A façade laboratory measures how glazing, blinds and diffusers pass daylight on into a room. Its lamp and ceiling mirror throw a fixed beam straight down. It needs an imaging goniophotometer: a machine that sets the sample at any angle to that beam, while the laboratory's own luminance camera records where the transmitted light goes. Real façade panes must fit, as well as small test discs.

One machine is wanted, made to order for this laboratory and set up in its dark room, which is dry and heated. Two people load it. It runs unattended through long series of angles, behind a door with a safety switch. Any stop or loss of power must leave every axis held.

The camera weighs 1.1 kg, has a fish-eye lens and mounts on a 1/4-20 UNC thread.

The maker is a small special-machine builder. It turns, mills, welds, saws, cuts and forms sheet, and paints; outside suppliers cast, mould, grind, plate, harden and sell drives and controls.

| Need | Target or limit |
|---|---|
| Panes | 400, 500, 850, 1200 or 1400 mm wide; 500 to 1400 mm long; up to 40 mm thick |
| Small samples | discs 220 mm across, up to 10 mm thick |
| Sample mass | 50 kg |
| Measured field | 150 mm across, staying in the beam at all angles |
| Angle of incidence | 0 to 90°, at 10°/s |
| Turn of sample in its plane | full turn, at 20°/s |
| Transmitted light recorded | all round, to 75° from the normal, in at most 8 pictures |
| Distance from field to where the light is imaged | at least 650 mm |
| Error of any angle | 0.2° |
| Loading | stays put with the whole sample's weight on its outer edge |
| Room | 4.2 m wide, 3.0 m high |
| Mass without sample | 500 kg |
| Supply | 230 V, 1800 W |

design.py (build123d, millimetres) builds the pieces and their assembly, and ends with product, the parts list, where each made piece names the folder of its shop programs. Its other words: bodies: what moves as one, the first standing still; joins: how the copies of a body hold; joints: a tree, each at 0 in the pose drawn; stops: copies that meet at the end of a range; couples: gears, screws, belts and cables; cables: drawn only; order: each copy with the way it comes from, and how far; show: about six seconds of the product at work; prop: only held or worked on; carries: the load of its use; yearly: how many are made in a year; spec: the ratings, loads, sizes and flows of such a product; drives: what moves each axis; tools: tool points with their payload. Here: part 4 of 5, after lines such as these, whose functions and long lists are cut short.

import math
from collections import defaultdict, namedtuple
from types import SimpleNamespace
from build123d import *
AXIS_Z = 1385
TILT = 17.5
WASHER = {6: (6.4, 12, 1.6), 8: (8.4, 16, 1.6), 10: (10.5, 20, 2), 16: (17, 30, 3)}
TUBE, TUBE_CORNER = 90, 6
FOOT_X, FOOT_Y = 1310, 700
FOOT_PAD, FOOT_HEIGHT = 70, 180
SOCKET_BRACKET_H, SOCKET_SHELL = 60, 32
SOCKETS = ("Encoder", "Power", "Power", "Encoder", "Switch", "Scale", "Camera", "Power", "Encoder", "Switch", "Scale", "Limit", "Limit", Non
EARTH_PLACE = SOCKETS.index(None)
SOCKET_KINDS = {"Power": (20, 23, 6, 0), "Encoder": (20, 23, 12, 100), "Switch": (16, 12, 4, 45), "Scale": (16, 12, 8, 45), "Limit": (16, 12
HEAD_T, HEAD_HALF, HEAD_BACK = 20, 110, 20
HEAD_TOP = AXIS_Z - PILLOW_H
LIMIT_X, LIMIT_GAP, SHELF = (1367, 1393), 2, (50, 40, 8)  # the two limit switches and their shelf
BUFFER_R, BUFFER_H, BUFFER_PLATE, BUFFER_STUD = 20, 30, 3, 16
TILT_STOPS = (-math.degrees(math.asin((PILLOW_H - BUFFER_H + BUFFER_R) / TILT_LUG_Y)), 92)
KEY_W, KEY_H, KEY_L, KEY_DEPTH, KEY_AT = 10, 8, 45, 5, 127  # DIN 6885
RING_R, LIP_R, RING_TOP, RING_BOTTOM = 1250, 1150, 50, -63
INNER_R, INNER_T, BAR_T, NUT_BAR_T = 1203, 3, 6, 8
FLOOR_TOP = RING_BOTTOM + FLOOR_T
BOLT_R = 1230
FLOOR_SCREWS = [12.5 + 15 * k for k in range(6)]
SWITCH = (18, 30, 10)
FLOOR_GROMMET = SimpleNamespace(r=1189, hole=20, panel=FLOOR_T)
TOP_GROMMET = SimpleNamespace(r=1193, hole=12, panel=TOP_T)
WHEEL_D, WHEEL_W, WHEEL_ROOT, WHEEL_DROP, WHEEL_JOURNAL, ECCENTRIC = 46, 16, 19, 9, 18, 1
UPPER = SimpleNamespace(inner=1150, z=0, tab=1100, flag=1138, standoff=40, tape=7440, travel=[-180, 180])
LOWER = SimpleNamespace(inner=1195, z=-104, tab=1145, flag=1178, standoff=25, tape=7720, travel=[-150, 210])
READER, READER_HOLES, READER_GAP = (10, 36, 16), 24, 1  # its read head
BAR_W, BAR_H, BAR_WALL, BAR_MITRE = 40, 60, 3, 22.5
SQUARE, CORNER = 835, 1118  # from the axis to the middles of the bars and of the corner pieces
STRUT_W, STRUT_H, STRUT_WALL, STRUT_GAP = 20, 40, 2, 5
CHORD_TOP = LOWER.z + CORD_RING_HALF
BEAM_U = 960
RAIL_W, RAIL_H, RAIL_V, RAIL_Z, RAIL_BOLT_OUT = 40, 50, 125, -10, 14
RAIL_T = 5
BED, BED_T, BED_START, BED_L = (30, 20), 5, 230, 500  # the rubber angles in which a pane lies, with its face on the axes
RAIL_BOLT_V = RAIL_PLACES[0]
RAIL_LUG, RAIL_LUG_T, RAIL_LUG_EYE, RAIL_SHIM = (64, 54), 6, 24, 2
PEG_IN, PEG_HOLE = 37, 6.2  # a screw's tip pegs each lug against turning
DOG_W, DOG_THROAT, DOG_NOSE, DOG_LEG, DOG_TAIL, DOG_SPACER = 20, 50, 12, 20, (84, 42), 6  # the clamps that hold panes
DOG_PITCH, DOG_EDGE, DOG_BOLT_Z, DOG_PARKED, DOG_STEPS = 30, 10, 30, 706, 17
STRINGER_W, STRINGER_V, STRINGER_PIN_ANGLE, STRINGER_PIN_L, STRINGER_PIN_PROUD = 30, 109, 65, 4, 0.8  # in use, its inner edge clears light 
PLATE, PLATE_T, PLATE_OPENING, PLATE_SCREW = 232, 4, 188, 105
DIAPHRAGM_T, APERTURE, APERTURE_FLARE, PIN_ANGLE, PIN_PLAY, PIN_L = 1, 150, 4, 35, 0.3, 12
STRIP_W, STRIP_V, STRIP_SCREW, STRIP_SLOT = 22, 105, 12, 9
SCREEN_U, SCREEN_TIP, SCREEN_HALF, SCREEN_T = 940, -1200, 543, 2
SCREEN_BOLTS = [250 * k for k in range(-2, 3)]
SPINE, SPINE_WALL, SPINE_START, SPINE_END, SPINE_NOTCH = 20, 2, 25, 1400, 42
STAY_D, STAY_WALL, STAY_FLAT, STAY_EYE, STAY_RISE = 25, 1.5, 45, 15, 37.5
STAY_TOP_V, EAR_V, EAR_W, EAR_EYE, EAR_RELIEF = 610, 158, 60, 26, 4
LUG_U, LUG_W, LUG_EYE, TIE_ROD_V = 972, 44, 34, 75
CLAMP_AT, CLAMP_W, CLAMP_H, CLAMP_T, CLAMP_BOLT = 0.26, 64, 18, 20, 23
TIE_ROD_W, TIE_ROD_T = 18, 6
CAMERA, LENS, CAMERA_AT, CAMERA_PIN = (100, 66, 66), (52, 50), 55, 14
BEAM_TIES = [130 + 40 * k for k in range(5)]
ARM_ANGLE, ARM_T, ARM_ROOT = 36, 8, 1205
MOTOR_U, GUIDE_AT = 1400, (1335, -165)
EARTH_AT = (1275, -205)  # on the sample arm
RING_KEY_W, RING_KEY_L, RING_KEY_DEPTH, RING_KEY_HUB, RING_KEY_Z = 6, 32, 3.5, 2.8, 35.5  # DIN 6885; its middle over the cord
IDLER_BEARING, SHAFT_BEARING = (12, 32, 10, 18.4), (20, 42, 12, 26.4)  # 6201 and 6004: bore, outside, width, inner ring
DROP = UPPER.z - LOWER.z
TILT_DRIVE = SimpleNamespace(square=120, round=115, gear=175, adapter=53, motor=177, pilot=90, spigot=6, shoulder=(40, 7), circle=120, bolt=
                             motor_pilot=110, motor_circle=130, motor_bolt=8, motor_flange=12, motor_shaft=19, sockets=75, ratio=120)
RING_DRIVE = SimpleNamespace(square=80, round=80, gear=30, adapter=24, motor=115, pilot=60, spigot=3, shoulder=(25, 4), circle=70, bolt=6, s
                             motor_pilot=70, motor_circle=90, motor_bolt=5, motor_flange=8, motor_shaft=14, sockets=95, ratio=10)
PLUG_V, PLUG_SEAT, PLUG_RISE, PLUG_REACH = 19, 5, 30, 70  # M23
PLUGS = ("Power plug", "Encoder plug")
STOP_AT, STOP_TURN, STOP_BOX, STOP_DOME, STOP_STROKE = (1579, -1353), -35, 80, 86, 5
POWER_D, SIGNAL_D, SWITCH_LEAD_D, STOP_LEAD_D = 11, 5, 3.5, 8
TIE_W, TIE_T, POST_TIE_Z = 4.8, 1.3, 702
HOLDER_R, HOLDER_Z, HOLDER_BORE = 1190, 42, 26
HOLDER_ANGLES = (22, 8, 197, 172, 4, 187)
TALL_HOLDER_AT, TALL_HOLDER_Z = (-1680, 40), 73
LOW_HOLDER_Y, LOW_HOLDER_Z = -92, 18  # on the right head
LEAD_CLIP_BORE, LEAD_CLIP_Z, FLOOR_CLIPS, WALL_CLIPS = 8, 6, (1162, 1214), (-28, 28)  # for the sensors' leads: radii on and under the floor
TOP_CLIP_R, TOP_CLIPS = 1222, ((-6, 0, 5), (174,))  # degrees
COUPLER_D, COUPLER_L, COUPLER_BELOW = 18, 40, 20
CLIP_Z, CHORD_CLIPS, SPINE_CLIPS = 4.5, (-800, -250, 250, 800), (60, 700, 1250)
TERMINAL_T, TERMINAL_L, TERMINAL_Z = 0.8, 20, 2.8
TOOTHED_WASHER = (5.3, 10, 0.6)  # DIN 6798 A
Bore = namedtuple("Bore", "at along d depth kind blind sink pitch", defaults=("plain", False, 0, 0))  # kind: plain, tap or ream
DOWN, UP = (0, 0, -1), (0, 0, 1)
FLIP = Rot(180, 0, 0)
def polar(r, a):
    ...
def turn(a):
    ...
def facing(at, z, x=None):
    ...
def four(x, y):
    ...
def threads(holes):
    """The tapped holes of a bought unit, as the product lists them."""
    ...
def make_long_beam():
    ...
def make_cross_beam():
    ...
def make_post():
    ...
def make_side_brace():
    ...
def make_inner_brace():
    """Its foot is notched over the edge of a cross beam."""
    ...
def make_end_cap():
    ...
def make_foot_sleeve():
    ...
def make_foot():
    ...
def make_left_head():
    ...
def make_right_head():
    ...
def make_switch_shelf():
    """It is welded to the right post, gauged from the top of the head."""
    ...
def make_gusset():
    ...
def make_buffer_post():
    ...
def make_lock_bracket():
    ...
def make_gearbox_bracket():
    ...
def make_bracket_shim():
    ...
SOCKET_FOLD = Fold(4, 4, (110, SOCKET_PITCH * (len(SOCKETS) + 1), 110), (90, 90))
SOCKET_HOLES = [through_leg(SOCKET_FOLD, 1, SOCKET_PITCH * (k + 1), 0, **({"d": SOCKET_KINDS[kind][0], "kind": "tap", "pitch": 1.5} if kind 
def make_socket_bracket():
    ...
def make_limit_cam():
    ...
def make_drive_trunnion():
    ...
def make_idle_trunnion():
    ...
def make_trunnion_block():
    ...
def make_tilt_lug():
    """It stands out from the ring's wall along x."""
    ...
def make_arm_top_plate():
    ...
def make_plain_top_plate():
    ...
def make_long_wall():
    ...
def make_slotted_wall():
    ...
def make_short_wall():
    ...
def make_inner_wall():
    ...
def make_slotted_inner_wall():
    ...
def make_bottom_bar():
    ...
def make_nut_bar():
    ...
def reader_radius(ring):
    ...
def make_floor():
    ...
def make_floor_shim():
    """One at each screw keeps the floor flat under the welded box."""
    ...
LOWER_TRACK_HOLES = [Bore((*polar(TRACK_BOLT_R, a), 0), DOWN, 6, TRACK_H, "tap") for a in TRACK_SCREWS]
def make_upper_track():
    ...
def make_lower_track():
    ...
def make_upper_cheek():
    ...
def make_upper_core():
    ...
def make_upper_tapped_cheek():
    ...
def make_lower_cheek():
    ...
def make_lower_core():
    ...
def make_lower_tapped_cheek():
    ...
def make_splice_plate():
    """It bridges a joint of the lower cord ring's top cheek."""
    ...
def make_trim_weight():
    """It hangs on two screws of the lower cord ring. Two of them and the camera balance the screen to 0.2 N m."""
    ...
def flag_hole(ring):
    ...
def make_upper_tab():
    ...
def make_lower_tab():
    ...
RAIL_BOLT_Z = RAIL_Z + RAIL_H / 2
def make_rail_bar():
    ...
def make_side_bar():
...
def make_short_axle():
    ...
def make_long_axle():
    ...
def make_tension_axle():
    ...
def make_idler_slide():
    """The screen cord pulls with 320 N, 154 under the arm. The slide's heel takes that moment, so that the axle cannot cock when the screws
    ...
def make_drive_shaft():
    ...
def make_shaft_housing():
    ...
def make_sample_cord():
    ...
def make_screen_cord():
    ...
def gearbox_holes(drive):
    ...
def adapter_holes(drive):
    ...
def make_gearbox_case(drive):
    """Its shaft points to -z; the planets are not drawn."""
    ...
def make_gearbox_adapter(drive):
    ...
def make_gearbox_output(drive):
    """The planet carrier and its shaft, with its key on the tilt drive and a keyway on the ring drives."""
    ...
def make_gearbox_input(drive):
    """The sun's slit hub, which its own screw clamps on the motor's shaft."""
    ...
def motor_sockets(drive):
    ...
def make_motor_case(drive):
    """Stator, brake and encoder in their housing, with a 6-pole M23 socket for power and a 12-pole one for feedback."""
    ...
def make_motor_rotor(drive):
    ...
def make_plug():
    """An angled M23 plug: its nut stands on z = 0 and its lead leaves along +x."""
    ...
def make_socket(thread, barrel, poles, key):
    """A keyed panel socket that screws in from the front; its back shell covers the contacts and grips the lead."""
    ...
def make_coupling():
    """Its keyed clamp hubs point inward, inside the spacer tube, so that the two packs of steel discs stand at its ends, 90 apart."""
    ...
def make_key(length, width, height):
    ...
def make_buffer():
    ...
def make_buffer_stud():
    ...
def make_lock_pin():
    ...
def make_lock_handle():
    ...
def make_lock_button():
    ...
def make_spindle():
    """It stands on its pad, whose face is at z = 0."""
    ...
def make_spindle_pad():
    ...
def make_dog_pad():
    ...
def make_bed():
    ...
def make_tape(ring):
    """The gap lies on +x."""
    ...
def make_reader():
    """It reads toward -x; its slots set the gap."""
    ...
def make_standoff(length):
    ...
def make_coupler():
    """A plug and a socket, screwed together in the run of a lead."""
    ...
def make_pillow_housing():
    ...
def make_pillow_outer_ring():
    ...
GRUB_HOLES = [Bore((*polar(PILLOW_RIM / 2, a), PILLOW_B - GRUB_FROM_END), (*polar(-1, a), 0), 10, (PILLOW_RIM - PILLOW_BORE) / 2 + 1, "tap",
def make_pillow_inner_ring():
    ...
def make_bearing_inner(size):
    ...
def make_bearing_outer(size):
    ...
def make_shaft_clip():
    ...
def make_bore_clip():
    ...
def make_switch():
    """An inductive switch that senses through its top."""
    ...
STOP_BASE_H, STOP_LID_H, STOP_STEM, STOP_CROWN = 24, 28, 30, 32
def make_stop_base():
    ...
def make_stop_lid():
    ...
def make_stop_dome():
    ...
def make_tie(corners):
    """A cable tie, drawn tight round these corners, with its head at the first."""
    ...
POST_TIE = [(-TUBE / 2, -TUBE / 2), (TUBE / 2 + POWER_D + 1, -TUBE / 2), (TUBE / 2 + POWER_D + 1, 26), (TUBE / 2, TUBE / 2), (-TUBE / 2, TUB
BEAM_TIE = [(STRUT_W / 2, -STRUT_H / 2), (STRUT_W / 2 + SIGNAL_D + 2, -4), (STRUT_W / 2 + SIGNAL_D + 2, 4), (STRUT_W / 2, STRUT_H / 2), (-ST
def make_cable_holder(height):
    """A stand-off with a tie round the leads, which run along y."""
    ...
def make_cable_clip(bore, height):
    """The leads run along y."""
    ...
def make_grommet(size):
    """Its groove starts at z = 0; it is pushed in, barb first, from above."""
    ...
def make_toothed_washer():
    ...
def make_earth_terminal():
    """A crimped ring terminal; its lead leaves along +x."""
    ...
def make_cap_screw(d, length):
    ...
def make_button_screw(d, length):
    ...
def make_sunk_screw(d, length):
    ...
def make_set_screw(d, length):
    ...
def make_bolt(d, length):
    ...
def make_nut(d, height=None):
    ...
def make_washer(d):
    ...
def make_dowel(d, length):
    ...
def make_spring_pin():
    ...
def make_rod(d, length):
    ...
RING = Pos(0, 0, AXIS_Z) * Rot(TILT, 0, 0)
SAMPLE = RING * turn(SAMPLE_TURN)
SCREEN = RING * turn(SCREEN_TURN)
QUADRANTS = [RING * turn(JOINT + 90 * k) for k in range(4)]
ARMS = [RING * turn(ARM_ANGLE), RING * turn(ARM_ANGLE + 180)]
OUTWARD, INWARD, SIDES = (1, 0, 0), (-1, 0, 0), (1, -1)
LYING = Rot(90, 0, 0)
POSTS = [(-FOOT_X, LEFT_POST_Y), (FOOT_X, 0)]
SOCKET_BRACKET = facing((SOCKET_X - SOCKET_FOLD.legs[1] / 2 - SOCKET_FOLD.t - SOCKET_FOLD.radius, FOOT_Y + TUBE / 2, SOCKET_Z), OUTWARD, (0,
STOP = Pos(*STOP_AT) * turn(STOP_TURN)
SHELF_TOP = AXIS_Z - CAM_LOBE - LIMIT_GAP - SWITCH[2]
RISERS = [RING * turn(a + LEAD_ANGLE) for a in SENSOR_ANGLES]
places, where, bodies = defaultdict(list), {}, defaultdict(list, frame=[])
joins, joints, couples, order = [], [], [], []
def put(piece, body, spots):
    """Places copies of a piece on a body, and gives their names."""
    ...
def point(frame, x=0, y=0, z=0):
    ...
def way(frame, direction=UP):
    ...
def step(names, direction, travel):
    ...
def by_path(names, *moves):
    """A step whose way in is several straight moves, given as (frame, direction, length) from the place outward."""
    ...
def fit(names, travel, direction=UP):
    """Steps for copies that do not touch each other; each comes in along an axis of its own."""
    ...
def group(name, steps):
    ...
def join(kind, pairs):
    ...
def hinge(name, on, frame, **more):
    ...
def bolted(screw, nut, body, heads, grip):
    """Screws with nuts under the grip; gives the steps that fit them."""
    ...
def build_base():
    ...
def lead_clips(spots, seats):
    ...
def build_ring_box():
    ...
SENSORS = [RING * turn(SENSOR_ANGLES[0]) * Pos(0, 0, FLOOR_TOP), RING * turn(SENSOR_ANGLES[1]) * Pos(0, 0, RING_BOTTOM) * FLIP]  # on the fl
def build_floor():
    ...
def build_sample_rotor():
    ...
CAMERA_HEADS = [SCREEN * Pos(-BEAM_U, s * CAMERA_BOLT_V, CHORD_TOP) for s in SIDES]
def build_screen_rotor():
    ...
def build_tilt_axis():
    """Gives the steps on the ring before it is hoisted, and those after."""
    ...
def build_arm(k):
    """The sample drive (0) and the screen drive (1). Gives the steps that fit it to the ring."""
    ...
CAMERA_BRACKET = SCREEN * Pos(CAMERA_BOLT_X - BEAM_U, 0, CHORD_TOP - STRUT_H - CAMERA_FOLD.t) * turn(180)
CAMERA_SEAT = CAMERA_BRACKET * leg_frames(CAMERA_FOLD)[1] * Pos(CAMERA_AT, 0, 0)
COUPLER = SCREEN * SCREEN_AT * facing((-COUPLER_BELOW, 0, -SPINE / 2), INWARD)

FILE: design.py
def build_screen():
    body, plane = "screen azimuth", SCREEN * STAY_PLANE
    screen, crossbar = put("Screen", body, SCREEN * SCREEN_AT), put("Crossbar", body, SCREEN * crossbar_at(CROSSBAR_AT))
    spine = put("Spine", body, SCREEN * SCREEN_AT * facing((0, 0, -SPINE / 2), OUTWARD, UP))
    join("glue", [screen + crossbar, screen + spine, crossbar + spine])  # epoxy, so that no screw shows on the white face
    built = group("screen", fit(screen, 10) + fit(crossbar, 60, DOWN) + step(spine, way(where[screen[0]], DOWN), 20))
    steps = by_path(built, (SCREEN, INWARD, 150), (RING, DOWN, 75), (RING, (0, 1, 0), 1500)) + bolted("Screw M5x50", "Nut M5", body, [SCREEN * Pos(BEAM_U, v, CHORD_TOP + SCREEN_T) for v in SCREEN_BOLTS], SCREEN_T + STRUT_H)
    for side in SIDES:
        along = plane * Pos(0, side * STAY_TOP_V, STAY_WALL) * turn(-side * STAY_SPLAY)
        stay = put("Stay", body, along * facing((0, 0, 0), OUTWARD, UP))
        halves = put("Clamp half", body, [along * Pos(CLAMP_AT * STAY_L - CLAMP_T / 2, 0, 0) * facing((0, 0, 0), OUTWARD, (0, s, 0)) for s in SIDES])
        eye = plane * Pos(TIE_EYE, side * TIE_ROD_V, -TIE_SINK)
        rod = put("Tie rod", body, eye * turn(side * math.degrees(math.atan2(CLAMP_EYE[1] - TIE_ROD_V, CLAMP_EYE[0] - TIE_EYE))))
        steps += by_path(stay, (plane, (0, side / 3, 1), 58), (along, OUTWARD, 68), (along, UP, 14), (along, OUTWARD, 100), (RING, (0, side, 0), 400)) + step(rod, way(plane), 8) + fit(halves, 20, (0, 1, 0))
        for at, thickness in ((plane * Pos(0, side * STAY_TOP_V), 2 * STAY_WALL), (eye, TIE_ROD_T)):
            steps += fit(put("Screw M6x16", body, at * Pos(0, 0, -LUG_FOLD.t) * FLIP), 30)
            steps += by_path(put("Nut M6", body, at * Pos(0, 0, thickness)), (at, UP, 15), (at, OUTWARD, 10), (SCREEN, (0, side if at is eye else -side, 0), 80), (RING, DOWN, 400))
        steps += bolted("Screw M6x16", "Nut M6", body, [along * Pos(STAY_L, 0, STAY_WALL)], CROSSBAR_FOLD.t + 2 * STAY_WALL)
        steps += bolted("Screw M6x45", "Nut M6", body, [along * Pos(CLAMP_AT * STAY_L, s * CLAMP_BOLT, CLAMP_H) for s in SIDES], 2 * CLAMP_H)
    bracket, pin = put("Camera bracket", body, CAMERA_BRACKET), put("Dowel 4x8", body, CAMERA_SEAT * Pos(-CAMERA_PIN, 0, -CAMERA_FOLD.t))
    join("press", [pin + bracket])
    steps += step(group("camera bracket", fit(bracket, 10) + fit(pin, 10, DOWN)), way(RING, DOWN), 20)
    steps += bolted("Screw M5x50", "Nut M5", body, CAMERA_HEADS, STRUT_H + CAMERA_FOLD.t)
    steps += fit(put("Camera", body, CAMERA_SEAT), 20, DOWN) + by_path(put("Tripod screw", body, CAMERA_SEAT * Pos(0, 0, CAMERA_FOLD.t)), (CAMERA_SEAT, UP, 12), (SCREEN, (0, -1, 0), 70), (RING, DOWN, 300))
    ties = put("Beam tie", body, [SCREEN * Pos(-BEAM_U, v, CHORD_TOP - STRUT_H / 2) * LYING for v in BEAM_TIES])
    join("tie", [(tie, "Camera beam-1") for tie in ties])
    clips = put("Cable clip", body, [SCREEN * facing((u, BEAM_HALF, CHORD_TOP - BAR_H / 2), (0, -1, 0), UP) for u in CHORD_CLIPS]
                + [SCREEN * SCREEN_AT * facing((x, SPINE / 2, -SPINE / 2), (0, 1, 0), UP) for x in SPINE_CLIPS])
    join("glue", zip(clips, ["Chord-1"] * len(CHORD_CLIPS) + spine * len(SPINE_CLIPS)))
    return steps + fit(clips, 15) + [{"put": ties, "in_place": "tied"}] + fit(put("Lead coupler", body, COUPLER), 20)


def build_holder():
    body, steps = "sample azimuth", []
    for f in (SAMPLE, SAMPLE * turn(180)):
        rail = put("Rail", body, f * facing((0, RAIL_V, RAIL_Z), INWARD, (0, -1, 0)))
        lugs = put("Rail lug", body, [f * facing((s * RAIL_HALF, RAIL_BOLT_V - RAIL_LUG_EYE, RAIL_BOLT_Z), (s, 0, 0), (0, 1, 0)) for s in SIDES])
        join("weld", [(lug, rail[0]) for lug in lugs])  # MAG
        beds = put("Bed", body, [where[rail[0]] * Pos(RAIL_T, RAIL_T, s * (BED_START + BED_L / 2)) for s in SIDES])
        join("glue", [(bed, rail[0]) for bed in beds])
        steps += step(group(rail[0].lower().replace("-", " "), fit(rail, 10) + fit(lugs, 10) + fit(beds, 50, (0, 1, 0))), way(RING), 70)
        steps += fit(put("Rail shim", body, [f * facing((u, RAIL_BOLT_V - RAIL_LUG_EYE, RAIL_BOLT_Z), OUTWARD, (0, 1, 0)) for u in (RAIL_HALF + RAIL_LUG_T, BAR_W / 2 - SQUARE)]), 70, (0, 1, 0))
    for screw, v in (("Screw M6x20", RAIL_BOLT_V), ("Black screw M6x16", RAIL_BOLT_V - PEG_IN)):
        for head in [SAMPLE * facing((u, v, RAIL_BOLT_Z), (-u, 0, 0)) for u, v in four(RAIL_HALF, v)]:
            steps += by_path(put(screw, body, head), (head, UP, 25), (RING, UP, 300))
    for u, v in four(DOG_PARKED, RAIL_V - RAIL_T - DOG_SPACER - DOG_W / 2):
        at = SAMPLE * Pos(u, v) * turn(180 * (u > 0))
        dog = put("Sample dog", body, at * Pos(0, DOG_W / 2) * LYING)
        pad, spindle = put("Dog pad", body, at), at * Pos(DOG_REACH, 0)
        join("glue", [pad + dog])
        built = fit(dog, 10) + fit(pad, 30, OUTWARD) + step(put("Spindle", body, spindle) + put("Spindle pad", body, spindle), way(spindle, DOWN), 70)
        heads = [SAMPLE * facing((math.copysign(place, u), math.copysign(RAIL_V, v), DOG_BOLT_Z), (0, v, 0)) for place in DOG_PLACES[:2]]
        steps += (step(group(dog[0].lower().replace("-", " "), built), way(RING), 70) + step(put("Dog spacer", body, [head * Pos(0, 0, -RAIL_T) for head in heads]), way(RING), 50)
                  + fit(put("Black screw M6x40", body, heads), 45))
        backs = [head * Pos(0, 0, -RAIL_T - DOG_SPACER - DOG_W) * FLIP for head in heads]
        steps += fit(put("Black washer M6", body, backs), 15) + fit(put("Black nut M6", body, [back * Pos(0, 0, WASHER[6][2]) for back in backs]), 15)
    steps += fit(put("Sample plate", body, SAMPLE * Pos(0, 0, RAIL_FACE)), 60) + fit(put("Sunk screw M4x8", body, [SAMPLE * Pos(*p, RAIL_FACE + PLATE_T) for p in four(PLATE_SCREW, STRIP_V)]), 12)
    steps += fit(put("Set screw M4x12", body, [SAMPLE * Pos(*p, RAIL_FACE + PIN_L) for p in SAMPLE_PINS]), 15)
    steps += fit(put("Diaphragm", body, SAMPLE * Pos(0, 0, -DIAPHRAGM_T)), 30) + fit(put("Sample", body, SAMPLE), 30)
    steps += fit(put("Spring strip", body, [SAMPLE * Pos(-STRIP_HALF, s * STRIP_V, RAIL_FACE) for s in SIDES]), 30)
    return steps + fit(put("Button screw M5x6", body, [SAMPLE * Pos(*p, RAIL_FACE + STRIP_T) for p in four(STRIP_HALF - STRIP_SCREW, STRIP_V)]), 10)


HOLDERS = [RING * turn(a) * Pos(HOLDER_R, 0, RING_TOP) for a in HOLDER_ANGLES]
LOW_HOLDER = facing((FOOT_X + TUBE / 2, LOW_HOLDER_Y, HEAD_TOP - HEAD_T / 2), OUTWARD, (0, 1, 0))
TALL_HOLDER = Pos(*TALL_HOLDER_AT, AXIS_Z + TILT_DRIVE.square / 2) * turn(-90)
FRAME_EARTH = facing(point(SOCKET_BRACKET, *SOCKET_HOLES[EARTH_PLACE].at), (0, -1, 0), DOWN)
RING_EARTH = ARMS[0] * Pos(*EARTH_AT, RING_TOP + ARM_T) * turn(-90)


def build_wiring():
    holders = put("Cable holder", "elevation", HOLDERS) + put("Tall cable holder", "frame", TALL_HOLDER) + put("Low cable holder", "frame", LOW_HOLDER)
    join("glue", zip(holders, ("Arm top plate-1", "Plain top plate-2", "Arm top plate-2", "Plain top plate-1", "Plain top plate-2", "Plain top plate-1", "Tilt gearbox adapter-1", "Right head-1")))  # epoxy
    clips = [s for angles, plate in zip(TOP_CLIPS, ("Plain top plate-2", "Plain top plate-1")) for s in lead_clips([RING * turn(a) * Pos(TOP_CLIP_R, 0, RING_TOP) for a in angles], [plate] * len(angles))]
    earths = []
    for body, at, thickness in (("frame", FRAME_EARTH, SOCKET_FOLD.t), ("elevation", RING_EARTH, ARM_T)):  # on faces left bare of paint
        stack = TERMINAL_T + TOOTHED_WASHER[2]
        earths += (fit(put("Earth terminal", body, at), 10) + fit(put("Toothed washer", body, at * Pos(0, 0, TERMINAL_T)), 10)
                   + bolted("Screw M5x16", "Nut M5", body, [at * Pos(0, 0, stack)], thickness + stack))
    ties = put("Post tie", "frame", [Pos(x, y, POST_TIE_Z) * Rot(0, 180 * (x < 0), 0) for x, y in POSTS])
    join("tie", zip(ties, ("Post-1", "Post-2")))
    lid = STOP * Pos(0, 0, STOP_BASE_H)
    button = put("Stop base", "frame", STOP) + put("Stop lid", "frame", lid) + put("Stop dome", "stop button", lid)
    joints.append({"name": "stop button", "type": "slide", "on": "frame", "moves": "stop button", "at": tuple(lid.position), "axis": DOWN, "range": [0, STOP_STROKE], "holds_by": button[1:]})
    return earths + fit(holders, 20) + clips + [{"put": ties, "in_place": "tied"}] + step(button, UP, 20)


hinge("elevation", "frame", facing((0, 0, AXIS_Z), OUTWARD), range=[a - TILT for a in TILT_STOPS])
hinge("sample azimuth", "elevation", RING, range=UPPER.travel)
hinge("screen azimuth", "elevation", RING * Pos(0, 0, LOWER.z), range=LOWER.travel)
floor_screws = [q * turn(a) * Pos(BOLT_R, 0) for q in QUADRANTS for a in FLOOR_SCREWS]
ring_steps = build_floor() + build_sample_rotor() + fit(put("Floor shim", "elevation", [at * Pos(0, 0, FLOOR_TOP) for at in floor_screws]), 20) + step(build_ring_box(), way(RING), 130)
ring_steps += fit(put("Sunk screw M6x20", "elevation", [at * Pos(0, 0, RING_BOTTOM) * FLIP for at in floor_screws]), 25) + build_screen_rotor()
base_steps = build_base()
on_ring, on_posts = build_tilt_axis()
last_steps = step(group("ring", ring_steps + on_ring), UP, 400) + on_posts + build_arm(0) + build_arm(1) + build_screen() + build_holder() + build_wiring()
order += base_steps + last_steps


# ---------------------------------------------------------------- cables

def cable(d, finish, *marks):
    """A lead through (body, point) marks. A mark without a direction of its own takes the one between its neighbours."""
    spots, through = [Vector(mark[1]) for mark in marks], []
    for k, mark in enumerate(marks):
        spans = [(spots[i + 1] - spots[i]).normalized() for i in (k - 1, k) if 0 <= i < len(spots) - 1]
        heading = Vector(mark[2]) if len(mark) > 2 else sum(spans, Vector())
        through.append([mark[0], [round(c, 2) for c in spots[k]], [round(c, 4) for c in heading.normalized()]])
    return {"d": d, "finish": finish, "through": through}


def fixed(*spots):
    return [("frame", spot) for spot in spots]


def on(body, frame, spot, direction=None):
    return (body, point(frame, *spot), *([way(frame, direction)] if direction else []))


def from_plug(body, kind, motor):
    return on(body, where[f"{PLUGS[kind]}-{motor}"], (PLUG_REACH, 0, PLUG_RISE), OUTWARD)


LANES = ((-5.8, -2), (5.8, -2), (-2, 10.8), (2, 10.8), (0, -10.8))  # the leads in a holder's tie
PAIR = SWITCH_LEAD_D / 2 + 0.1  # two thin leads in a clip, from its middle


def through_holder(k, lane, heading):
    return on("elevation", HOLDERS[k], (LANES[lane][0], 0, HOLDER_Z + LANES[lane][1]), (0, heading, 0))


def to_socket(k, d):
    """Along the floor, under the bracket, and up into the back of a socket or to the earth stud."""
    x, y, z = point(SOCKET_BRACKET, *SOCKET_HOLES[k].at)
    low = d / 2 + 0.5
    marks = [("frame", (x, y + 60, low), (0, -1, 0))]
    if k == EARTH_PLACE:
        return marks + [on("frame", FRAME_EARTH, (TERMINAL_L + reach, 0, TERMINAL_Z), INWARD) for reach in (25, 0)]
    y, bend = y + SOCKET_FOLD.t - SOCKET_SHELL, (z - low) / 2
    return marks + [("frame", (x, y - 8, low), (0, -1, 0)), ("frame", (x, y - 8 - bend, z - bend), UP), ("frame", (x, y - 8, z), (0, 1, 0)), ("frame", (x, y, z), (0, 1, 0))]


def down_post(side, lane, d, socket):
    """Down the outside of a post, and over the floor behind the base to a socket."""
    x, y, z, apart = side * (FOOT_X + TUBE / 2 + POWER_D + 0.5 - d / 2), POSTS[side > 0][1] - 39 + 12 * lane, d / 2 + 0.5, 13 * (lane if side < 0 else EARTH_PLACE - socket)
    marks = [("frame", (x, y, 1050), DOWN), ("frame", (x, y, POST_TIE_Z), DOWN), ("frame", (x + side * (28 - 5 * lane), y, 430), DOWN),
             ("frame", (x + side * (8 + apart), y, 170), DOWN), ("frame", (x + side * (14 + apart), y + 170, z), (0, 1, 0)), ("frame", (x + side * (20 + apart), 900, z), (0, 1, 0))]
    end = to_socket(socket, d)
    home = end[0][1][0]
    if side < 0:
        return [("frame", (x - 12, y, HEAD_TOP - 40), DOWN)] + marks + fixed((-1290 - apart, 1370, z), (-1150 - apart, 1620 + apart / 2, z), (-880, 1740 + apart, z), (-300, 1770 + apart, z), (200, 1780 + apart, z), (home - 150, 1660 + apart, z), (home, 1300, z)) + end
    return marks + fixed((1380 + apart, 1400, z), (1220, 1620 + apart, z), (home, 1400, z)) + end


def tilt_lead(lane):
    start = from_plug("frame", 1 - lane, 1)
    y = start[1].Y
    return cable(POWER_D, "orange rubber", start, *fixed((-1985, y, 1445), (-2034, y + 10, 1362), (-1992, y + 25, 1272), (-1895, y + 55, 1238), (-1815, y + 95, 1285), (-1775, y + 106, 1370), (-1748, 62 + 16 * lane, 1472)),
                 on("frame", TALL_HOLDER, (LANES[1 - lane][0], 0, TALL_HOLDER_Z), (0, 1, 0.25)), *fixed((-1595, 70 + 16 * lane, 1537), (-1495, 140 + 20 * lane, 1495), (-1410, 178 + 14 * lane, 1400)), *down_post(-1, lane, POWER_D, lane))


def left_loop(lane):
    shift = 13 * lane
    return [through_holder(3, lane, -1), ("elevation", (-1225, 235 + shift, 1575)), *fixed((-1320, 262 + shift, 1572), (-1410, 255 + shift, 1500), (-1425, 222 + shift, 1400))]


def right_loop(lane):
    """Over the pillow block, and down in front of the limit cams."""
    a, b = LANES[lane]
    return [through_holder(1, lane, -1), through_holder(4, lane, -1), ("elevation", (1250 + a, -12 + a, 1484 + b)), *fixed((1372 + b, -92 + a, 1462 + b), (1390 + b, -110 + a, 1385)),
            on("frame", LOW_HOLDER, (a, 0, LOW_HOLDER_Z + b), (0, -1, 0))]


def screen_lead(lane):
    v = PLUG_V * SIDES[lane]
    return cable(POWER_D, "orange rubber", from_plug("elevation", lane, 3), on("elevation", ARMS[1], (1465, v - 12, 345)), on("elevation", ARMS[1], (1410, v - 70, 365)), on("elevation", ARMS[1], (1290 - 14 * lane, -170, 255)),
                 on("elevation", ARMS[1], (1190 - 14 * (1 - lane), -290, 125 + 12 * lane)), through_holder(2, lane, -1), through_holder(5, lane, -1), *left_loop(lane), *down_post(-1, 2 + lane, POWER_D, 2 + lane))


def sample_lead(lane):
    u = MOTOR_U + PLUG_V * SIDES[lane]
    return cable(POWER_D, "orange rubber", from_plug("elevation", lane, 2), on("elevation", ARMS[0], (u, -125, 88), (0, -1, 0)), on("elevation", ARMS[0], (u + 10, -230 + 16 * lane, 92)),
                 on("elevation", ARMS[0], (1345, -290 + 16 * lane, 104)), on("elevation", ARMS[0], (1255, -215 - 16 * lane, 104 + 12 * lane)), on("elevation", ARMS[0], (1185 - 6 * (1 - lane), -222, 92 + 6 * lane)), through_holder(0, lane, -1),
                 *right_loop(lane), *down_post(1, lane, POWER_D, 7 + lane))


def out_of_ring(k, side, lane):
    """From the upper clip on the inner wall, through the top plate, along its clips, and back through a holder to the loop over the trunnion."""
    v, wall, low = side * PAIR, INNER_R - LEAD_CLIP_Z, RING_TOP + LEAD_CLIP_Z
    turning = RING * turn(HOLDER_ANGLES[1 + 2 * k])
    marks = [on("elevation", RISERS[k], *mark) for mark in (((wall, v, WALL_CLIPS[1]), UP), ((TOP_GROMMET.r, v, RING_TOP), UP), ((TOP_GROMMET.r + 15, 2 + 2 * v, RING_TOP + 17), (1, 0.4, 0)))]
    marks += [on("elevation", RING * turn(a), (TOP_CLIP_R - v, 0, low), (0, 1, 0)) for a in TOP_CLIPS[k]]
    marks += [on("elevation", turning, (TOP_CLIP_R - 8 - v, 50 + 30 * k, low + 22), (-0.4, 0, 1)), on("elevation", turning, (HOLDER_R + 6 - v, 26 + 20 * k, RING_TOP + HOLDER_Z + 14), (-0.3, -1, 0))]
    return marks + (right_loop(lane), left_loop(lane))[k]


def reference_lead(k):
    """From a reference switch straight out of its flag's way, and up the inner wall. The screen's comes up through the floor."""
    ring, wall = (UPPER, LOWER)[k], INNER_R - LEAD_CLIP_Z
    start = on("elevation", SENSORS[k], (ring.flag, SIDES[k] * SWITCH[1] / 2, SWITCH[2] / 2), (0, SIDES[k], 0))
    marks = ([((FLOOR_CLIPS[0], 0, FLOOR_TOP + LEAD_CLIP_Z), OUTWARD), ((FLOOR_CLIPS[0] + 14, 0, FLOOR_TOP + LEAD_CLIP_Z), OUTWARD)],
             [((FLOOR_GROMMET.r - 6, -11, RING_BOTTOM - SWITCH[2] / 2), (0.4, 1, 0)), ((FLOOR_GROMMET.r - 1, 3, FLOOR_TOP - 2), (0.2, 0.2, 1))])[k]
    return cable(SWITCH_LEAD_D, "grey rubber", start, *[on("elevation", RISERS[k], *mark) for mark in (*marks, ((wall, PAIR, WALL_CLIPS[0]), UP))], *out_of_ring(k, 1, 2),
                 *(down_post(1, 2, SWITCH_LEAD_D, 9), down_post(-1, 4, SWITCH_LEAD_D, 4))[k])


def reader_lead(k):
    """From a read head to the inner wall, beside the reference switch's lead. The screen's is clipped under the floor on its way."""
    ring, wall, under = (UPPER, LOWER)[k], INNER_R - LEAD_CLIP_Z, RING_BOTTOM - LEAD_CLIP_Z
    start = on("elevation", SENSORS[k], (reader_radius(ring), SIDES[k] * READER[1] / 2, ring.standoff + READER[2] / 2), (0, SIDES[k], 0))
    marks = ([((wall, -PAIR, 15), UP)],
             [((1240, -5, under - 15), (0, 0.5, 1)), ((FLOOR_CLIPS[1] + 10, 0, under), INWARD), ((FLOOR_GROMMET.r + 15, -PAIR, under - 1), INWARD), ((FLOOR_GROMMET.r + 1, -3, FLOOR_TOP - 1), UP), ((wall, -PAIR, WALL_CLIPS[0]), UP)])[k]
    return cable(SWITCH_LEAD_D, "grey rubber", start, *[on("elevation", RISERS[k], *mark) for mark in marks], *out_of_ring(k, -1, 4 - k), *(down_post(1, 4, SWITCH_LEAD_D, 10), down_post(-1, 5, SWITCH_LEAD_D, 5))[k])

def limit_lead(k):
    x, y, z = LIMIT_X[k], SWITCH[1] / 2, SHELF_TOP + SWITCH[2] / 2
    return cable(SWITCH_LEAD_D, "grey rubber", ("frame", (x, y, z), (0, 1, 0)), ("frame", (x, y + 16, z - 16), DOWN), *down_post(1, 5 - k / 2, SWITCH_LEAD_D, SOCKETS.index("Limit") + k))


def earth_lead():
    return cable(SWITCH_LEAD_D, "green rubber", on("elevation", RING_EARTH, (TERMINAL_L, 0, TERMINAL_Z), OUTWARD), on("elevation", ARMS[0], (1240, -262, 80)), on("elevation", ARMS[0], (1190, -222, 124)),
                 through_holder(0, 3, -1), *right_loop(3), *down_post(1, 3, SWITCH_LEAD_D, EARTH_PLACE))


def camera_leads():
    """One runs over the screen rotor to the coupler under the screen's tip, the other from there to the base."""
    body, z, back = "screen azimuth", CHORD_TOP - STRUT_H / 2, SCREEN * SCREEN_AT
    near, far = STRUT_W / 2 + SIGNAL_D / 2 + 1 - BEAM_U, CHORD_TOP - STRUT_H - 12
    through = [on(body, COUPLER, (0, 0, COUPLER_L * k / 2), UP) for k in range(3)]
    marks = [on(body, CAMERA_SEAT, (0, -CAMERA[1] / 2 - 30, -CAMERA[2] / 2), (0, -1, 0)), on(body, SCREEN, (-1012, 96, -158), OUTWARD), on(body, SCREEN, (-965, 60, -165)), on(body, SCREEN, (-930, 44, -138)),
             on(body, SCREEN, (-938, 80, -114)), on(body, SCREEN, (near, BEAM_TIES[0], z), (0, 1, 0)), on(body, SCREEN, (near, BEAM_TIES[-1], z), (0, 1, 0)), on(body, SCREEN, (near + 8, 360, z), (0, 1, 0)),
             on(body, SCREEN, (near + 8, 590, z), (0, 1, 0)), *[on(body, SCREEN, (u, BEAM_HALF - CLIP_Z, CHORD_TOP - BAR_H / 2), OUTWARD) for u in (-880, 880)],
             on(body, SCREEN, (945, 590, far), (0, -1, 0)), on(body, SCREEN, (945, 100, far), (0, -1, 0)),
             *[on(body, back, (x, SPINE / 2 + CLIP_Z, -SPINE / 2), INWARD) for x in (SPINE_END - 80, SPINE_START + 15)], *through[:2]]
    coil = [Vector(0, 190, SIGNAL_D / 2 + 0.5) + Vector(*polar(95 + a / 20, 90 + a)) for a in range(45, 675, 45)]
    end = to_socket(SOCKETS.index("Camera"), SIGNAL_D)
    floor = fixed((-35, 320, 90), *coil, (190, 260, 3), (260, 700, 3), (480, 1100, 16), (end[0][1][0] - 70, 1130, 16))
    return cable(SIGNAL_D, "black rubber", *marks), cable(SIGNAL_D, "black rubber", *through[1:], *floor, *end)


def stop_lead():
    low, high = STOP_LEAD_D / 2 + 0.5, 1.5 * STOP_LEAD_D + 1
    floor = [(1420, -1526, low), (1387, -1680, low), (1473, -1730, low), (1550, -1670, low), (1515, -1572, low), (1410, -1535, high), (1290, -1560, low), (1207, -1641, low), (1171, -1790, low), (1260, -1900, low),
             (1420, -1930, low), (1440, -2040, low), (1280, -2010, low), (1110, -1850, low), (899, -1733, low), (679, -1606, low), (482, -1535, low), (222, -1457, low), (92, -1577, low), (138, -1735, low), (290, -1735, low),
             (484, -1530, high), (665, -1384, low), (885, -1253, low), (976, -1107, low), (975, -930, 40)]
    over = [(1000, -830, 140), (1060, -745, 178), (1125, -660, 170), (1150, -520, 60), (1175, -200, low), (1166, 105, low), (1215, 372, low), (1200, 540, 70), (1240, 650, 172), (1275, 770, 165), (1315, 900, 40), (1280, 1040, low), (1205, 1030, low)]
    return cable(STOP_LEAD_D, "light grey rubber", on("frame", STOP, (0, -STOP_BOX / 2 - 24, STOP_BASE_H / 2), (0, -1, 0)), *fixed(*floor, *over), *to_socket(SOCKETS.index("Stop"), STOP_LEAD_D))


def copies(piece, shape):
    return [at * shape for at in places[piece]]


if __name__ == "__main__":
    assembly = Compound(children=[
        *copies("Long beam", make_long_beam()),  # Long beam
        *copies("Floor", make_floor()),  # Floor
        *copies("Floor shim", make_floor_shim()),  # Floor shim
        *copies("Upper track", make_upper_track()),  # Upper track
        *copies("Lower track", make_lower_track()),  # Lower track
        *copies("Switch", make_switch()),  # Switch
        *copies("Limit switch", make_switch()),  # Limit switch
        *copies("Read head", make_reader()),  # Read head
        *copies("Standoff 40", make_standoff(UPPER.standoff)),  # Standoff 40
        *copies("Standoff 25", make_standoff(LOWER.standoff)),  # Standoff 25
        *copies("Upper scale", make_tape(UPPER)),  # Upper scale
        *copies("Lower scale", make_tape(LOWER)),  # Lower scale
        *copies("Rail bar", make_rail_bar()),  # Rail bar
        *copies("Corner bar", make_corner_bar()),  # Corner bar
        *copies("Side bar", make_side_bar()),  # Side bar
        *copies("Upper tab", make_upper_tab()),  # Upper tab
        *copies("Corner plate", make_corner_plate()),  # Corner plate
        *copies("Strut plate", make_strut_plate()),  # Strut plate
        *copies("Upper strut", make_upper_strut()),  # Upper strut
        *copies("Bar spacer", make_bar_spacer()),  # Bar spacer
        *copies("Corner spacer", make_corner_spacer()),  # Corner spacer
        *copies("Rail insert", make_rail_insert()),  # Rail insert
        *copies("Upper tapped cheek", make_upper_tapped_cheek()),  # Upper tapped cheek
        *copies("Upper core", make_upper_core()),  # Upper core
        *copies("Upper cheek", make_upper_cheek()),  # Upper cheek
        *copies("Upper carriage", make_upper_carriage()),  # Upper carriage
        *copies("Wheel", make_wheel()),  # Wheel
        *copies("Wheel stud", make_wheel_stud(ECCENTRIC)),  # Wheel stud
        *copies("Datum wheel", make_wheel()),  # Datum wheel
        *copies("Datum wheel stud", make_wheel_stud(0)),  # Datum wheel stud
        *copies("Carriage shim", make_carriage_shim()),  # Carriage shim
        *copies("Bottom bar", make_bottom_bar()),  # Bottom bar
        *copies("Slotted inner wall", make_slotted_inner_wall()),  # Slotted inner wall
        *copies("Inner wall", make_inner_wall()),  # Inner wall
        *copies("Trunnion block", make_trunnion_block()),  # Trunnion block
        *copies("Tilt lug", make_tilt_lug()),  # Tilt lug
        *copies("Slotted wall", make_slotted_wall()),  # Slotted wall
        *copies("Short wall", make_short_wall()),  # Short wall
        *copies("Long wall", make_long_wall()),  # Long wall
        *copies("Nut bar", make_nut_bar()),  # Nut bar
        *copies("Arm top plate", make_arm_top_plate()),  # Arm top plate
        *copies("Plain top plate", make_plain_top_plate()),  # Plain top plate
        *copies("Drive trunnion", make_drive_trunnion()),  # Drive trunnion
        *copies("Idle trunnion", make_idle_trunnion()),  # Idle trunnion
        *copies("Chord", make_chord()),  # Chord
        *copies("Screen beam", make_screen_beam()),  # Screen beam
        *copies("Camera beam", make_camera_beam()),  # Camera beam
        *copies("Lower tab", make_lower_tab()),  # Lower tab
        *copies("Stay lug", make_stay_lug()),  # Stay lug
        *copies("Lower strut", make_lower_strut()),  # Lower strut
        *copies("Beam spacer", make_beam_spacer()),  # Beam spacer
        *copies("Lower tapped cheek", make_lower_tapped_cheek()),  # Lower tapped cheek
        *copies("Lower core", make_lower_core()),  # Lower core
        *copies("Lower cheek", make_lower_cheek()),  # Lower cheek
        *copies("Splice plate", make_splice_plate()),  # Splice plate
        *copies("Trim weight", make_trim_weight()),  # Trim weight
        *copies("Spring pin", make_spring_pin()),  # Spring pin
        *copies("Lower carriage", make_lower_carriage()),  # Lower carriage
        *copies("Cross beam", make_cross_beam()),  # Cross beam
        *copies("End cap", make_end_cap()),  # End cap
        *copies("Foot sleeve", make_foot_sleeve()),  # Foot sleeve
        *copies("Post", make_post()),  # Post
        *copies("Inner brace", make_inner_brace()),  # Inner brace
        *copies("Side brace", make_side_brace()),  # Side brace
        *copies("Left head", make_left_head()),  # Left head
        *copies("Right head", make_right_head()),  # Right head
        *copies("Gusset", make_gusset()),  # Gusset
        *copies("Buffer post", make_buffer_post()),  # Buffer post
        *copies("Switch shelf", make_switch_shelf()),  # Switch shelf
        *copies("Buffer", make_buffer()),  # Buffer
        *copies("Buffer stud", make_buffer_stud()),  # Buffer stud
        *copies("Lock bracket", make_lock_bracket()),  # Lock bracket
        *copies("Lock pin", make_lock_pin()),  # Lock pin
        *copies("Lock pin handle", make_lock_handle()),  # Lock pin handle
        *copies("Lock pin button", make_lock_button()),  # Lock pin button
        *copies("Socket bracket", make_socket_bracket()),  # Socket bracket
        *copies("Power socket", make_socket(*SOCKET_KINDS["Power"])),  # Power socket
        *copies("Encoder socket", make_socket(*SOCKET_KINDS["Encoder"])),  # Encoder socket
        *copies("Switch socket", make_socket(*SOCKET_KINDS["Switch"])),  # Switch socket
        *copies("Scale socket", make_socket(*SOCKET_KINDS["Scale"])),  # Scale socket
        *copies("Limit socket", make_socket(*SOCKET_KINDS["Limit"])),  # Limit socket
        *copies("Camera socket", make_socket(*SOCKET_KINDS["Camera"])),  # Camera socket
        *copies("Stop socket", make_socket(*SOCKET_KINDS["Stop"])),  # Stop socket
        *copies("Foot", make_foot()),  # Foot
        *copies("Pillow inner ring", make_pillow_inner_ring()),  # Pillow inner ring
        *copies("Pillow housing", make_pillow_housing()),  # Pillow housing
        *copies("Pillow outer ring", make_pillow_outer_ring()),  # Pillow outer ring
        *copies("Grub screw", make_set_screw(10, 8)),  # Grub screw
        *copies("Key", make_key(KEY_L, KEY_W, KEY_H)),  # Key
        *copies("Ring key", make_key(RING_KEY_L, RING_KEY_W, RING_KEY_W)),  # Ring key
        *copies("Coupling", make_coupling()),  # Coupling
        *copies("Gearbox bracket", make_gearbox_bracket()),  # Gearbox bracket
        *copies("Bracket shim", make_bracket_shim()),  # Bracket shim
        *copies("Tilt gearbox output", make_gearbox_output(TILT_DRIVE)),  # Tilt gearbox output
        *copies("Tilt gearbox input", make_gearbox_input(TILT_DRIVE)),  # Tilt gearbox input
        *copies("Tilt gearbox", make_gearbox_case(TILT_DRIVE)),  # Tilt gearbox
        *copies("Tilt gearbox adapter", make_gearbox_adapter(TILT_DRIVE)),  # Tilt gearbox adapter
        *copies("Tilt motor", make_motor_case(TILT_DRIVE)),  # Tilt motor
        *copies("Tilt motor rotor", make_motor_rotor(TILT_DRIVE)),  # Tilt motor rotor
        *copies("Power plug", make_plug()),  # Power plug
        *copies("Encoder plug", make_plug()),  # Encoder plug
        *copies("Limit cam", make_limit_cam()),  # Limit cam
        *copies("Sample arm", make_sample_arm()),  # Sample arm
        *copies("Ring gearbox output", make_gearbox_output(RING_DRIVE)),  # Ring gearbox output
        *copies("Ring gearbox input", make_gearbox_input(RING_DRIVE)),  # Ring gearbox input
        *copies("Sample gearbox", make_gearbox_case(RING_DRIVE)),  # Sample gearbox
        *copies("Sample gearbox adapter", make_gearbox_adapter(RING_DRIVE)),  # Sample gearbox adapter
        *copies("Ring motor", make_motor_case(RING_DRIVE)),  # Ring motor
        *copies("Ring motor rotor", make_motor_rotor(RING_DRIVE)),  # Ring motor rotor
        *copies("Sample web", make_sample_web()),  # Sample web
        *copies("Rod anchor", make_rod_anchor()),  # Rod anchor
        *copies("Drive pulley", make_drive_pulley()),  # Drive pulley
        *copies("Sample cord", make_sample_cord()),  # Sample cord
        *copies("Guide idler", make_guide_idler()),  # Guide idler
        *copies("Short axle", make_short_axle()),  # Short axle
        *copies("Idler bearing outer", make_bearing_outer(IDLER_BEARING)),  # Idler bearing outer
        *copies("Idler bearing inner", make_bearing_inner(IDLER_BEARING)),  # Idler bearing inner
        *copies("Bore circlip", make_bore_clip()),  # Bore circlip
        *copies("Shaft circlip", make_shaft_clip()),  # Shaft circlip
        *copies("Tension idler", make_tension_idler()),  # Tension idler
        *copies("Screen arm", make_screen_arm()),  # Screen arm
        *copies("Screen gearbox", make_gearbox_case(RING_DRIVE)),  # Screen gearbox
        *copies("Screen gearbox adapter", make_gearbox_adapter(RING_DRIVE)),  # Screen gearbox adapter
        *copies("Drive shaft", make_drive_shaft()),  # Drive shaft
        *copies("Shaft housing", make_shaft_housing()),  # Shaft housing
        *copies("Shaft bearing outer", make_bearing_outer(SHAFT_BEARING)),  # Shaft bearing outer
        *copies("Shaft bearing inner", make_bearing_inner(SHAFT_BEARING)),  # Shaft bearing inner
        *copies("Screen web", make_screen_web()),  # Screen web
        *copies("Screen cord", make_screen_cord()),  # Screen cord
        *copies("Long axle", make_long_axle()),  # Long axle
        *copies("Tension axle", make_tension_axle()),  # Tension axle
        *copies("Idler slide", make_idler_slide()),  # Idler slide
        *copies("Screen", make_screen()),  # Screen
        *copies("Crossbar", make_crossbar()),  # Crossbar
        *copies("Spine", make_spine()),  # Spine
        *copies("Stay", make_stay()),  # Stay
        *copies("Clamp half", make_clamp_half()),  # Clamp half
        *copies("Tie rod", make_tie_rod()),  # Tie rod
        *copies("Camera bracket", make_camera_bracket()),  # Camera bracket
        *copies("Camera", make_camera()),  # Camera
        *copies("Tripod screw", make_cap_screw(TRIPOD.d, 10)),  # Tripod screw
        *copies("Beam tie", make_tie(BEAM_TIE)),  # Beam tie
        *copies("Cable clip", make_cable_clip(SIGNAL_D, CLIP_Z)),  # Cable clip
        *copies("Lead clip", make_cable_clip(LEAD_CLIP_BORE, LEAD_CLIP_Z)),  # Lead clip
        *copies("Floor grommet", make_grommet(FLOOR_GROMMET)),  # Floor grommet
        *copies("Top grommet", make_grommet(TOP_GROMMET)),  # Top grommet
        *copies("Lead coupler", make_coupler()),  # Lead coupler
        *copies("Rail", make_rail()),  # Rail
        *copies("Rail lug", make_rail_lug()),  # Rail lug
        *copies("Rail shim", make_rail_shim()),  # Rail shim
        *copies("Sample dog", make_sample_dog()),  # Sample dog
        *copies("Dog pad", make_dog_pad()),  # Dog pad
        *copies("Dog spacer", make_dog_spacer()),  # Dog spacer
        *copies("Spindle", make_spindle()),  # Spindle
        *copies("Spindle pad", make_spindle_pad()),  # Spindle pad
        *copies("Bed", make_bed()),  # Bed
        *copies("Bearer", make_bearer()),  # Bearer
        *copies("Stringer", make_stringer()),  # Stringer
        *copies("Sample plate", make_sample_plate()),  # Sample plate
        *copies("Diaphragm", make_diaphragm()),  # Diaphragm
        *copies("Sample", make_sample()),  # Sample
        *copies("Spring strip", make_spring_strip()),  # Spring strip
        *copies("Cable holder", make_cable_holder(HOLDER_Z)),  # Cable holder
        *copies("Tall cable holder", make_cable_holder(TALL_HOLDER_Z)),  # Tall cable holder
        *copies("Low cable holder", make_cable_holder(LOW_HOLDER_Z)),  # Low cable holder
        *copies("Earth terminal", make_earth_terminal()),  # Earth terminal
        *copies("Toothed washer", make_toothed_washer()),  # Toothed washer
        *copies("Post tie", make_tie(POST_TIE)),  # Post tie
        *copies("Stop base", make_stop_base()),  # Stop base
        *copies("Stop lid", make_stop_lid()),  # Stop lid
        *copies("Stop dome", make_stop_dome()),  # Stop dome
        *copies("Black screw M4x20", make_cap_screw(4, 20)),  # Black screw M4x20
        *copies("Black screw M6x16", make_cap_screw(6, 16)),  # Black screw M6x16
        *copies("Black screw M6x25", make_cap_screw(6, 25)),  # Black screw M6x25
        *copies("Black screw M6x40", make_cap_screw(6, 40)),  # Black screw M6x40
        *copies("Black screw M10x25", make_cap_screw(10, 25)),  # Black screw M10x25
        *copies("Black nut M6", make_nut(6)),  # Black nut M6
        *copies("Black washer M6", make_washer(6)),  # Black washer M6
        *copies("Black washer M10", make_washer(10)),  # Black washer M10
        *copies("Bolt M16x40", make_bolt(16, 40)),  # Bolt M16x40
        *copies("Bolt M8x16", make_bolt(8, 16)),  # Bolt M8x16
        *copies("Bolt M8x30", make_bolt(8, 30)),  # Bolt M8x30
        *copies("Button screw M5x6", make_button_screw(5, 6)),  # Button screw M5x6
        *copies("Dowel 4x8", make_dowel(4, 8)),  # Dowel 4x8
        *copies("Dowel 6x20", make_dowel(6, 20)),  # Dowel 6x20
        *copies("Dowel 8x24", make_dowel(8, 24)),  # Dowel 8x24
        *copies("Nut M10", make_nut(10)),  # Nut M10
        *copies("Nut M16", make_nut(16)),  # Nut M16
        *copies("Nut M5", make_nut(5)),  # Nut M5
        *copies("Nut M6", make_nut(6)),  # Nut M6
        *copies("Nut M8", make_nut(8)),  # Nut M8
        *copies("Rod M8x130", make_rod(8, 130)),  # Rod M8x130
        *copies("Rod M8x210", make_rod(8, 210)),  # Rod M8x210
        *copies("Screw M10x25", make_cap_screw(10, 25)),  # Screw M10x25
        *copies("Screw M10x35", make_cap_screw(10, 35)),  # Screw M10x35
        *copies("Screw M10x40", make_cap_screw(10, 40)),  # Screw M10x40
        *copies("Screw M3x12", make_cap_screw(3, 12)),  # Screw M3x12
        *copies("Screw M3x20", make_cap_screw(3, 20)),  # Screw M3x20
        *copies("Screw M5x16", make_cap_screw(5, 16)),  # Screw M5x16
        *copies("Screw M5x20", make_cap_screw(5, 20)),  # Screw M5x20
        *copies("Screw M5x25", make_cap_screw(5, 25)),  # Screw M5x25
        *copies("Screw M5x50", make_cap_screw(5, 50)),  # Screw M5x50
        *copies("Screw M5x55", make_cap_screw(5, 55)),  # Screw M5x55
        *copies("Screw M6x16", make_cap_screw(6, 16)),  # Screw M6x16
        *copies("Screw M6x20", make_cap_screw(6, 20)),  # Screw M6x20
        *copies("Screw M6x25", make_cap_screw(6, 25)),  # Screw M6x25
        *copies("Screw M6x45", make_cap_screw(6, 45)),  # Screw M6x45
        *copies("Screw M6x50", make_cap_screw(6, 50)),  # Screw M6x50
        *copies("Screw M8x16", make_cap_screw(8, 16)),  # Screw M8x16
        *copies("Screw M8x20", make_cap_screw(8, 20)),  # Screw M8x20
        *copies("Screw M8x25", make_cap_screw(8, 25)),  # Screw M8x25
        *copies("Screw M8x30", make_cap_screw(8, 30)),  # Screw M8x30
        *copies("Screw M8x65", make_cap_screw(8, 65)),  # Screw M8x65
        *copies("Set screw M4x12", make_set_screw(4, PIN_L)),  # Set screw M4x12
        *copies("Set screw M4x4", make_set_screw(4, STRINGER_PIN_L)),  # Set screw M4x4
        *copies("Set screw M6x6", make_set_screw(6, 6)),  # Set screw M6x6
        *copies("Set screw M6x16", make_set_screw(6, 16)),  # Set screw M6x16
        *copies("Sunk screw M4x8", make_sunk_screw(4, 8)),  # Sunk screw M4x8
        *copies("Sunk screw M6x20", make_sunk_screw(6, 20)),  # Sunk screw M6x20
        *copies("Thin nut M8", make_nut(8, 4)),  # Thin nut M8
        *copies("Washer M10", make_washer(10)),  # Washer M10
        *copies("Washer M16", make_washer(16)),  # Washer M16
    ])


def made(material, finish, *names, **more):
    return {name: {"folder": name.lower().replace(" ", "_"), "material": material, "finish": finish, **more} for name in names}


def bought(what, material, **parts):
    """The parts of one unit: name=(finish, grams) or (finish, grams, threads)."""
    return {name.replace("_", " "): {"bought": what, "material": material, "finish": part[0], "grams": part[1], **({"threads": part[2]} if len(part) > 2 else {})} for name, part in parts.items()}


def male(d, pitch, start, end):
    return [{"male": True, "d": d, "pitch": pitch, "from": start, "to": end}]


def socket_threads(drive):
    return [t for x, y, z in motor_sockets(drive) for t in male(23, 1, (x + PLUG_SEAT, y, z), (x + PLUG_SEAT + 10, y, z))]


# Every screw, set screw and nut that is not undone in use goes in with medium threadlocker.
STANDARDS = {"Screw": "ISO4762", "Black screw": "ISO4762", "Black nut": "ISO4032", "Black washer": "ISO7089", "Sunk screw": "ISO10642", "Button screw": "ISO7380", "Set screw": "ISO4026", "Bolt": "ISO4017", "Nut": "ISO4032", "Thin nut": "ISO4035", "Washer": "ISO7089", "Dowel": "ISO2338", "Rod": "ROD"}
BLACK, BRIGHT = "black paint", "bare aluminium"
PILLOW = "self-aligning pillow block ball bearing, size 210, shaft 50, locked by two grub screws"
PLUG_THREAD = threads([Bore((0, 0, 0), UP, 23, 11, "tap", pitch=1)])

product = {
    "name": "Ring goniophotometer with cord drives",
    "yearly": 1,
    "pieces": {
        **made("mild steel S235", BLACK, "Long beam", "Cross beam", "Post", "Inner brace", "Side brace", "End cap", "Foot sleeve", "Left head", "Right head", "Gusset", "Socket bracket", "Bottom bar", "Nut bar",
               "Inner wall", "Slotted inner wall", "Long wall", "Slotted wall", "Short wall", "Arm top plate", "Plain top plate", "Trunnion block", "Rail", "Rail lug", "Tilt lug", "Buffer post", "Lock bracket",
               "Switch shelf", "Limit cam", "Corner plate", "Rod anchor", "Idler slide"),
        **made("mild steel S235", "zinc steel", "Trim weight"),
        **made("alloy steel 42CrMo4", "blackened steel", "Drive trunnion", "Idle trunnion"),
        **made("stainless steel 303", "stainless steel", "Drive shaft", "Rail insert"),
        **made("stainless steel 303", "stainless steel", "Short axle", threads=threads(axle_holes(0))),
        **made("stainless steel 303", "stainless steel", "Long axle", threads=threads(axle_holes(DROP))),
        **made("stainless steel 303", "stainless steel", "Tension axle", threads=threads(axle_holes(DROP, True))),
        **made("aluminium 6063-T6", BLACK, "Rail bar", "Side bar", "Corner bar", "Chord", "Upper strut", "Lower strut", "Screen beam", "Camera beam", "Spine"),
        **made("aluminium 6061-T6", BLACK, "Gearbox bracket", "Floor", "Strut plate", "Sample dog", "Sample arm", "Screen arm", "Tie rod", "Tension idler", "Guide idler", "Bearer", "Stringer"),
        **made("aluminium 6061-T6", BLACK, "Upper tab", threads=threads(flag_hole(UPPER))),
        **made("aluminium 6061-T6", BLACK, "Lower tab", threads=threads(flag_hole(LOWER))),
        **made("aluminium 6061-T6", BRIGHT, "Upper cheek", "Upper core", "Upper tapped cheek", "Lower cheek", "Lower core", "Lower tapped cheek", "Upper carriage", "Lower carriage", "Clamp half",
               "Drive pulley", "Sample plate", "Splice plate"),
        **made("aluminium 5052-H32", BRIGHT, "Floor shim", "Carriage shim", "Bracket shim", "Rail shim"),
        **made("aluminium 6061-T6", "grey paint", "Shaft housing"),
        **made("aluminium 5052-H32", BLACK, "Stay lug", "Camera bracket", "Diaphragm"),
        **made("aluminium 5052-H32", "dark grey paint", "Sample web", "Screen web"),
        **made("aluminium 5052-H32", "white paint", "Screen", "Crossbar"),
        **made("aluminium 5052-H32", BRIGHT, "Stay"),
        **made("aluminium 6063-T6", BRIGHT, "Bar spacer", "Corner spacer", "Beam spacer", "Dog spacer"),
        **made("stainless spring steel 301", "stainless steel", "Spring strip"),
        "Sample": {"bought": "opal acrylic diffuser disc 220 x 10", "material": "acrylic", "finish": "white plastic", "grams": 450, "prop": True},
        **{name: {"bought": f"{STANDARDS[kind]} {size}", "finish": {"Black": "blackened steel", "Dowel": "bright steel"}.get(kind.split()[0], "zinc steel")}
           for name in places for kind, _, size in [name.rpartition(" ")] if kind in STANDARDS and size[-1].isdigit()},
        **bought("levelling foot M16 x 150, steel pad 70", "steel", Foot=("zinc steel", 560, male(16, 2, (0, 0, 29), (0, 0, FOOT_HEIGHT)))),
        **bought(PILLOW, "cast iron", Pillow_housing=(BLACK, 2020)),
        **bought(PILLOW, "bearing steel 100Cr6", Pillow_outer_ring=("bright steel", 429), Pillow_inner_ring=("bright steel", 345, threads(GRUB_HOLES))),
        **bought("grub screw M10 x 1.25 x 8", "steel", Grub_screw=("blackened steel", 3, male(10, 1.25, (0, 0, 0), (0, 0, -8)))),
        **bought("double-flex steel disc coupling 104 with spacer, inward clamp hubs 32 / 32 with keyways, 350 N m, 700 N m peak, 120000 N m/rad, packs 90 apart, 1 degree a pack, 1.5 mm offset", "steel",
                 Coupling=("blackened steel", 4400)),
        **bought("polyurethane stop buffer 40 x 30, domed, 90 Shore A, stud M8 x 16, 20 J in 8 mm", "polyurethane", Buffer=("black plastic", 30)),
        **bought("polyurethane stop buffer 40 x 30, domed, 90 Shore A, stud M8 x 16, 20 J in 8 mm", "steel", Buffer_stud=("zinc steel", 35, male(8, 1.25, (0, 0, 0), (0, 0, -BUFFER_STUD)))),
        **bought("ball lock pin 16 x 50, T handle, stainless, 110 kN double shear", "stainless steel 304", Lock_pin=("stainless steel", 125.7)),
        **bought("ball lock pin 16 x 50, T handle, stainless, 110 kN double shear", "PA6", Lock_pin_handle=("black plastic", 21.3)),
        **bought("ball lock pin 16 x 50, T handle, stainless, 110 kN double shear", "aluminium", Lock_pin_button=("black paint", 2.29)),
        **bought("slotted spring pin ISO 8752 5 x 20, heavy duty, 17.54 kN", "spring steel", Spring_pin=("oiled spring steel", 1.82)),
        **bought("parallel key DIN6885 A 6 x 6 x 32, steel C45", "steel C45", Ring_key=("bright steel", 8.7)),
        **bought("parallel key DIN6885 A 10 x 8 x 45, steel C45", "steel C45", Key=("bright steel", 27)),
        **bought("planetary gearbox 115, 120:1, 300 N m, 480 N m peak, backlash under 3 arcmin, with input clamp hub", "steel", Tilt_gearbox=(BLACK, 5200, threads(gearbox_holes(TILT_DRIVE))), Tilt_gearbox_adapter=(BRIGHT, 1400, threads(adapter_holes(TILT_DRIVE))),
                 Tilt_gearbox_output=("bright steel", 2800), Tilt_gearbox_input=("bright steel", 300)),
        **bought("servo motor 230 V 1 kW, 3.2 N m, 3000 rpm, with 24 V brake of 3.2 N m and multi-turn encoder", "steel", Tilt_motor=(BLACK, 5200, socket_threads(TILT_DRIVE)), Tilt_motor_rotor=("bright steel", 1800)),
        **bought("planetary gearbox 80, 10:1, 15 N m, with input clamp hub", "steel", Sample_gearbox=(BRIGHT, 650, threads(gearbox_holes(RING_DRIVE))), Sample_gearbox_adapter=(BRIGHT, 320, threads(adapter_holes(RING_DRIVE))),
                 Screen_gearbox=(BLACK, 650, threads(gearbox_holes(RING_DRIVE))), Screen_gearbox_adapter=(BLACK, 320, threads(adapter_holes(RING_DRIVE))),
                 Ring_gearbox_output=("bright steel", 290), Ring_gearbox_input=("bright steel", 70)),
        **bought("servo motor 230 V 400 W, 1.3 N m, 3000 rpm, with 24 V brake and multi-turn encoder", "steel", Ring_motor=(BLACK, 1700, socket_threads(RING_DRIVE)), Ring_motor_rotor=("bright steel", 500)),
        **bought("angled M23 power plug, 6 poles with leading earth, 630 V 20 A", "zinc", Power_plug=("nickel", 110, PLUG_THREAD)),
        **bought("angled M23 signal plug, 12 poles, 160 V 7 A", "zinc", Encoder_plug=("nickel", 110, PLUG_THREAD)),
        **{f"{kind} socket": {"bought": f"{what}, with back shell and cable grip", "material": "brass", "finish": "nickel", "grams": grams, "threads": male(SOCKET_KINDS[kind][0], 1.5, (0, 0, 0), (0, 0, -10))}
           for kind, what, grams in (("Power", "M23 power panel socket, 6 poles with leading earth, 630 V 20 A", 50), ("Encoder", "M23 signal panel socket, 12 poles, 160 V 7 A", 50),
                                     ("Switch", "M12 panel socket, A-coded, 4 poles, 60 V 4 A", 25), ("Scale", "M12 panel socket, A-coded, 8 poles, 30 V 2 A", 25),
                                     ("Limit", "M12 panel socket, A-coded, 12 poles, 30 V 1.5 A", 25), ("Camera", "M12 panel socket, X-coded, 8 poles, 50 V 0.5 A", 25),
                                     ("Stop", "M12 panel socket, B-coded, 5 poles, 60 V 4 A", 25))},
        **bought("M12 cable plug and socket, X-coded, 8 poles, 50 V 0.5 A, as a pair", "PA66", Lead_coupler=("black plastic", 20)),
        **bought("V-guide ring track, hardened and ground, 90 degree segment, radius 1090, counterbored", "bearing steel 100Cr6", Upper_track=("bright steel", 4000)),
        **bought("V-guide ring track, hardened and ground, 90 degree segment, radius 1090, tapped", "bearing steel 100Cr6", Lower_track=("bright steel", 4030, threads(LOWER_TRACK_HOLES))),
        **bought("V-groove guide wheel bearing 46, sealed, on an eccentric stud M10", "bearing steel 100Cr6", Wheel=("bright steel", 130), Wheel_stud=("bright steel", 50, male(10, 1.5, (0, ECCENTRIC, 8), (0, ECCENTRIC, 21)))),
        **bought("V-groove guide wheel bearing 46, sealed, on a concentric stud M10", "bearing steel 100Cr6", Datum_wheel=("bright steel", 130), Datum_wheel_stud=("bright steel", 50, male(10, 1.5, (0, 0, 8), (0, 0, 21)))),
        **{f"{name} bearing {ring}": {"bought": f"BEARING {size}"} for name, size in (("Idler", 6201), ("Shaft", 6004)) for ring in ("inner", "outer")},
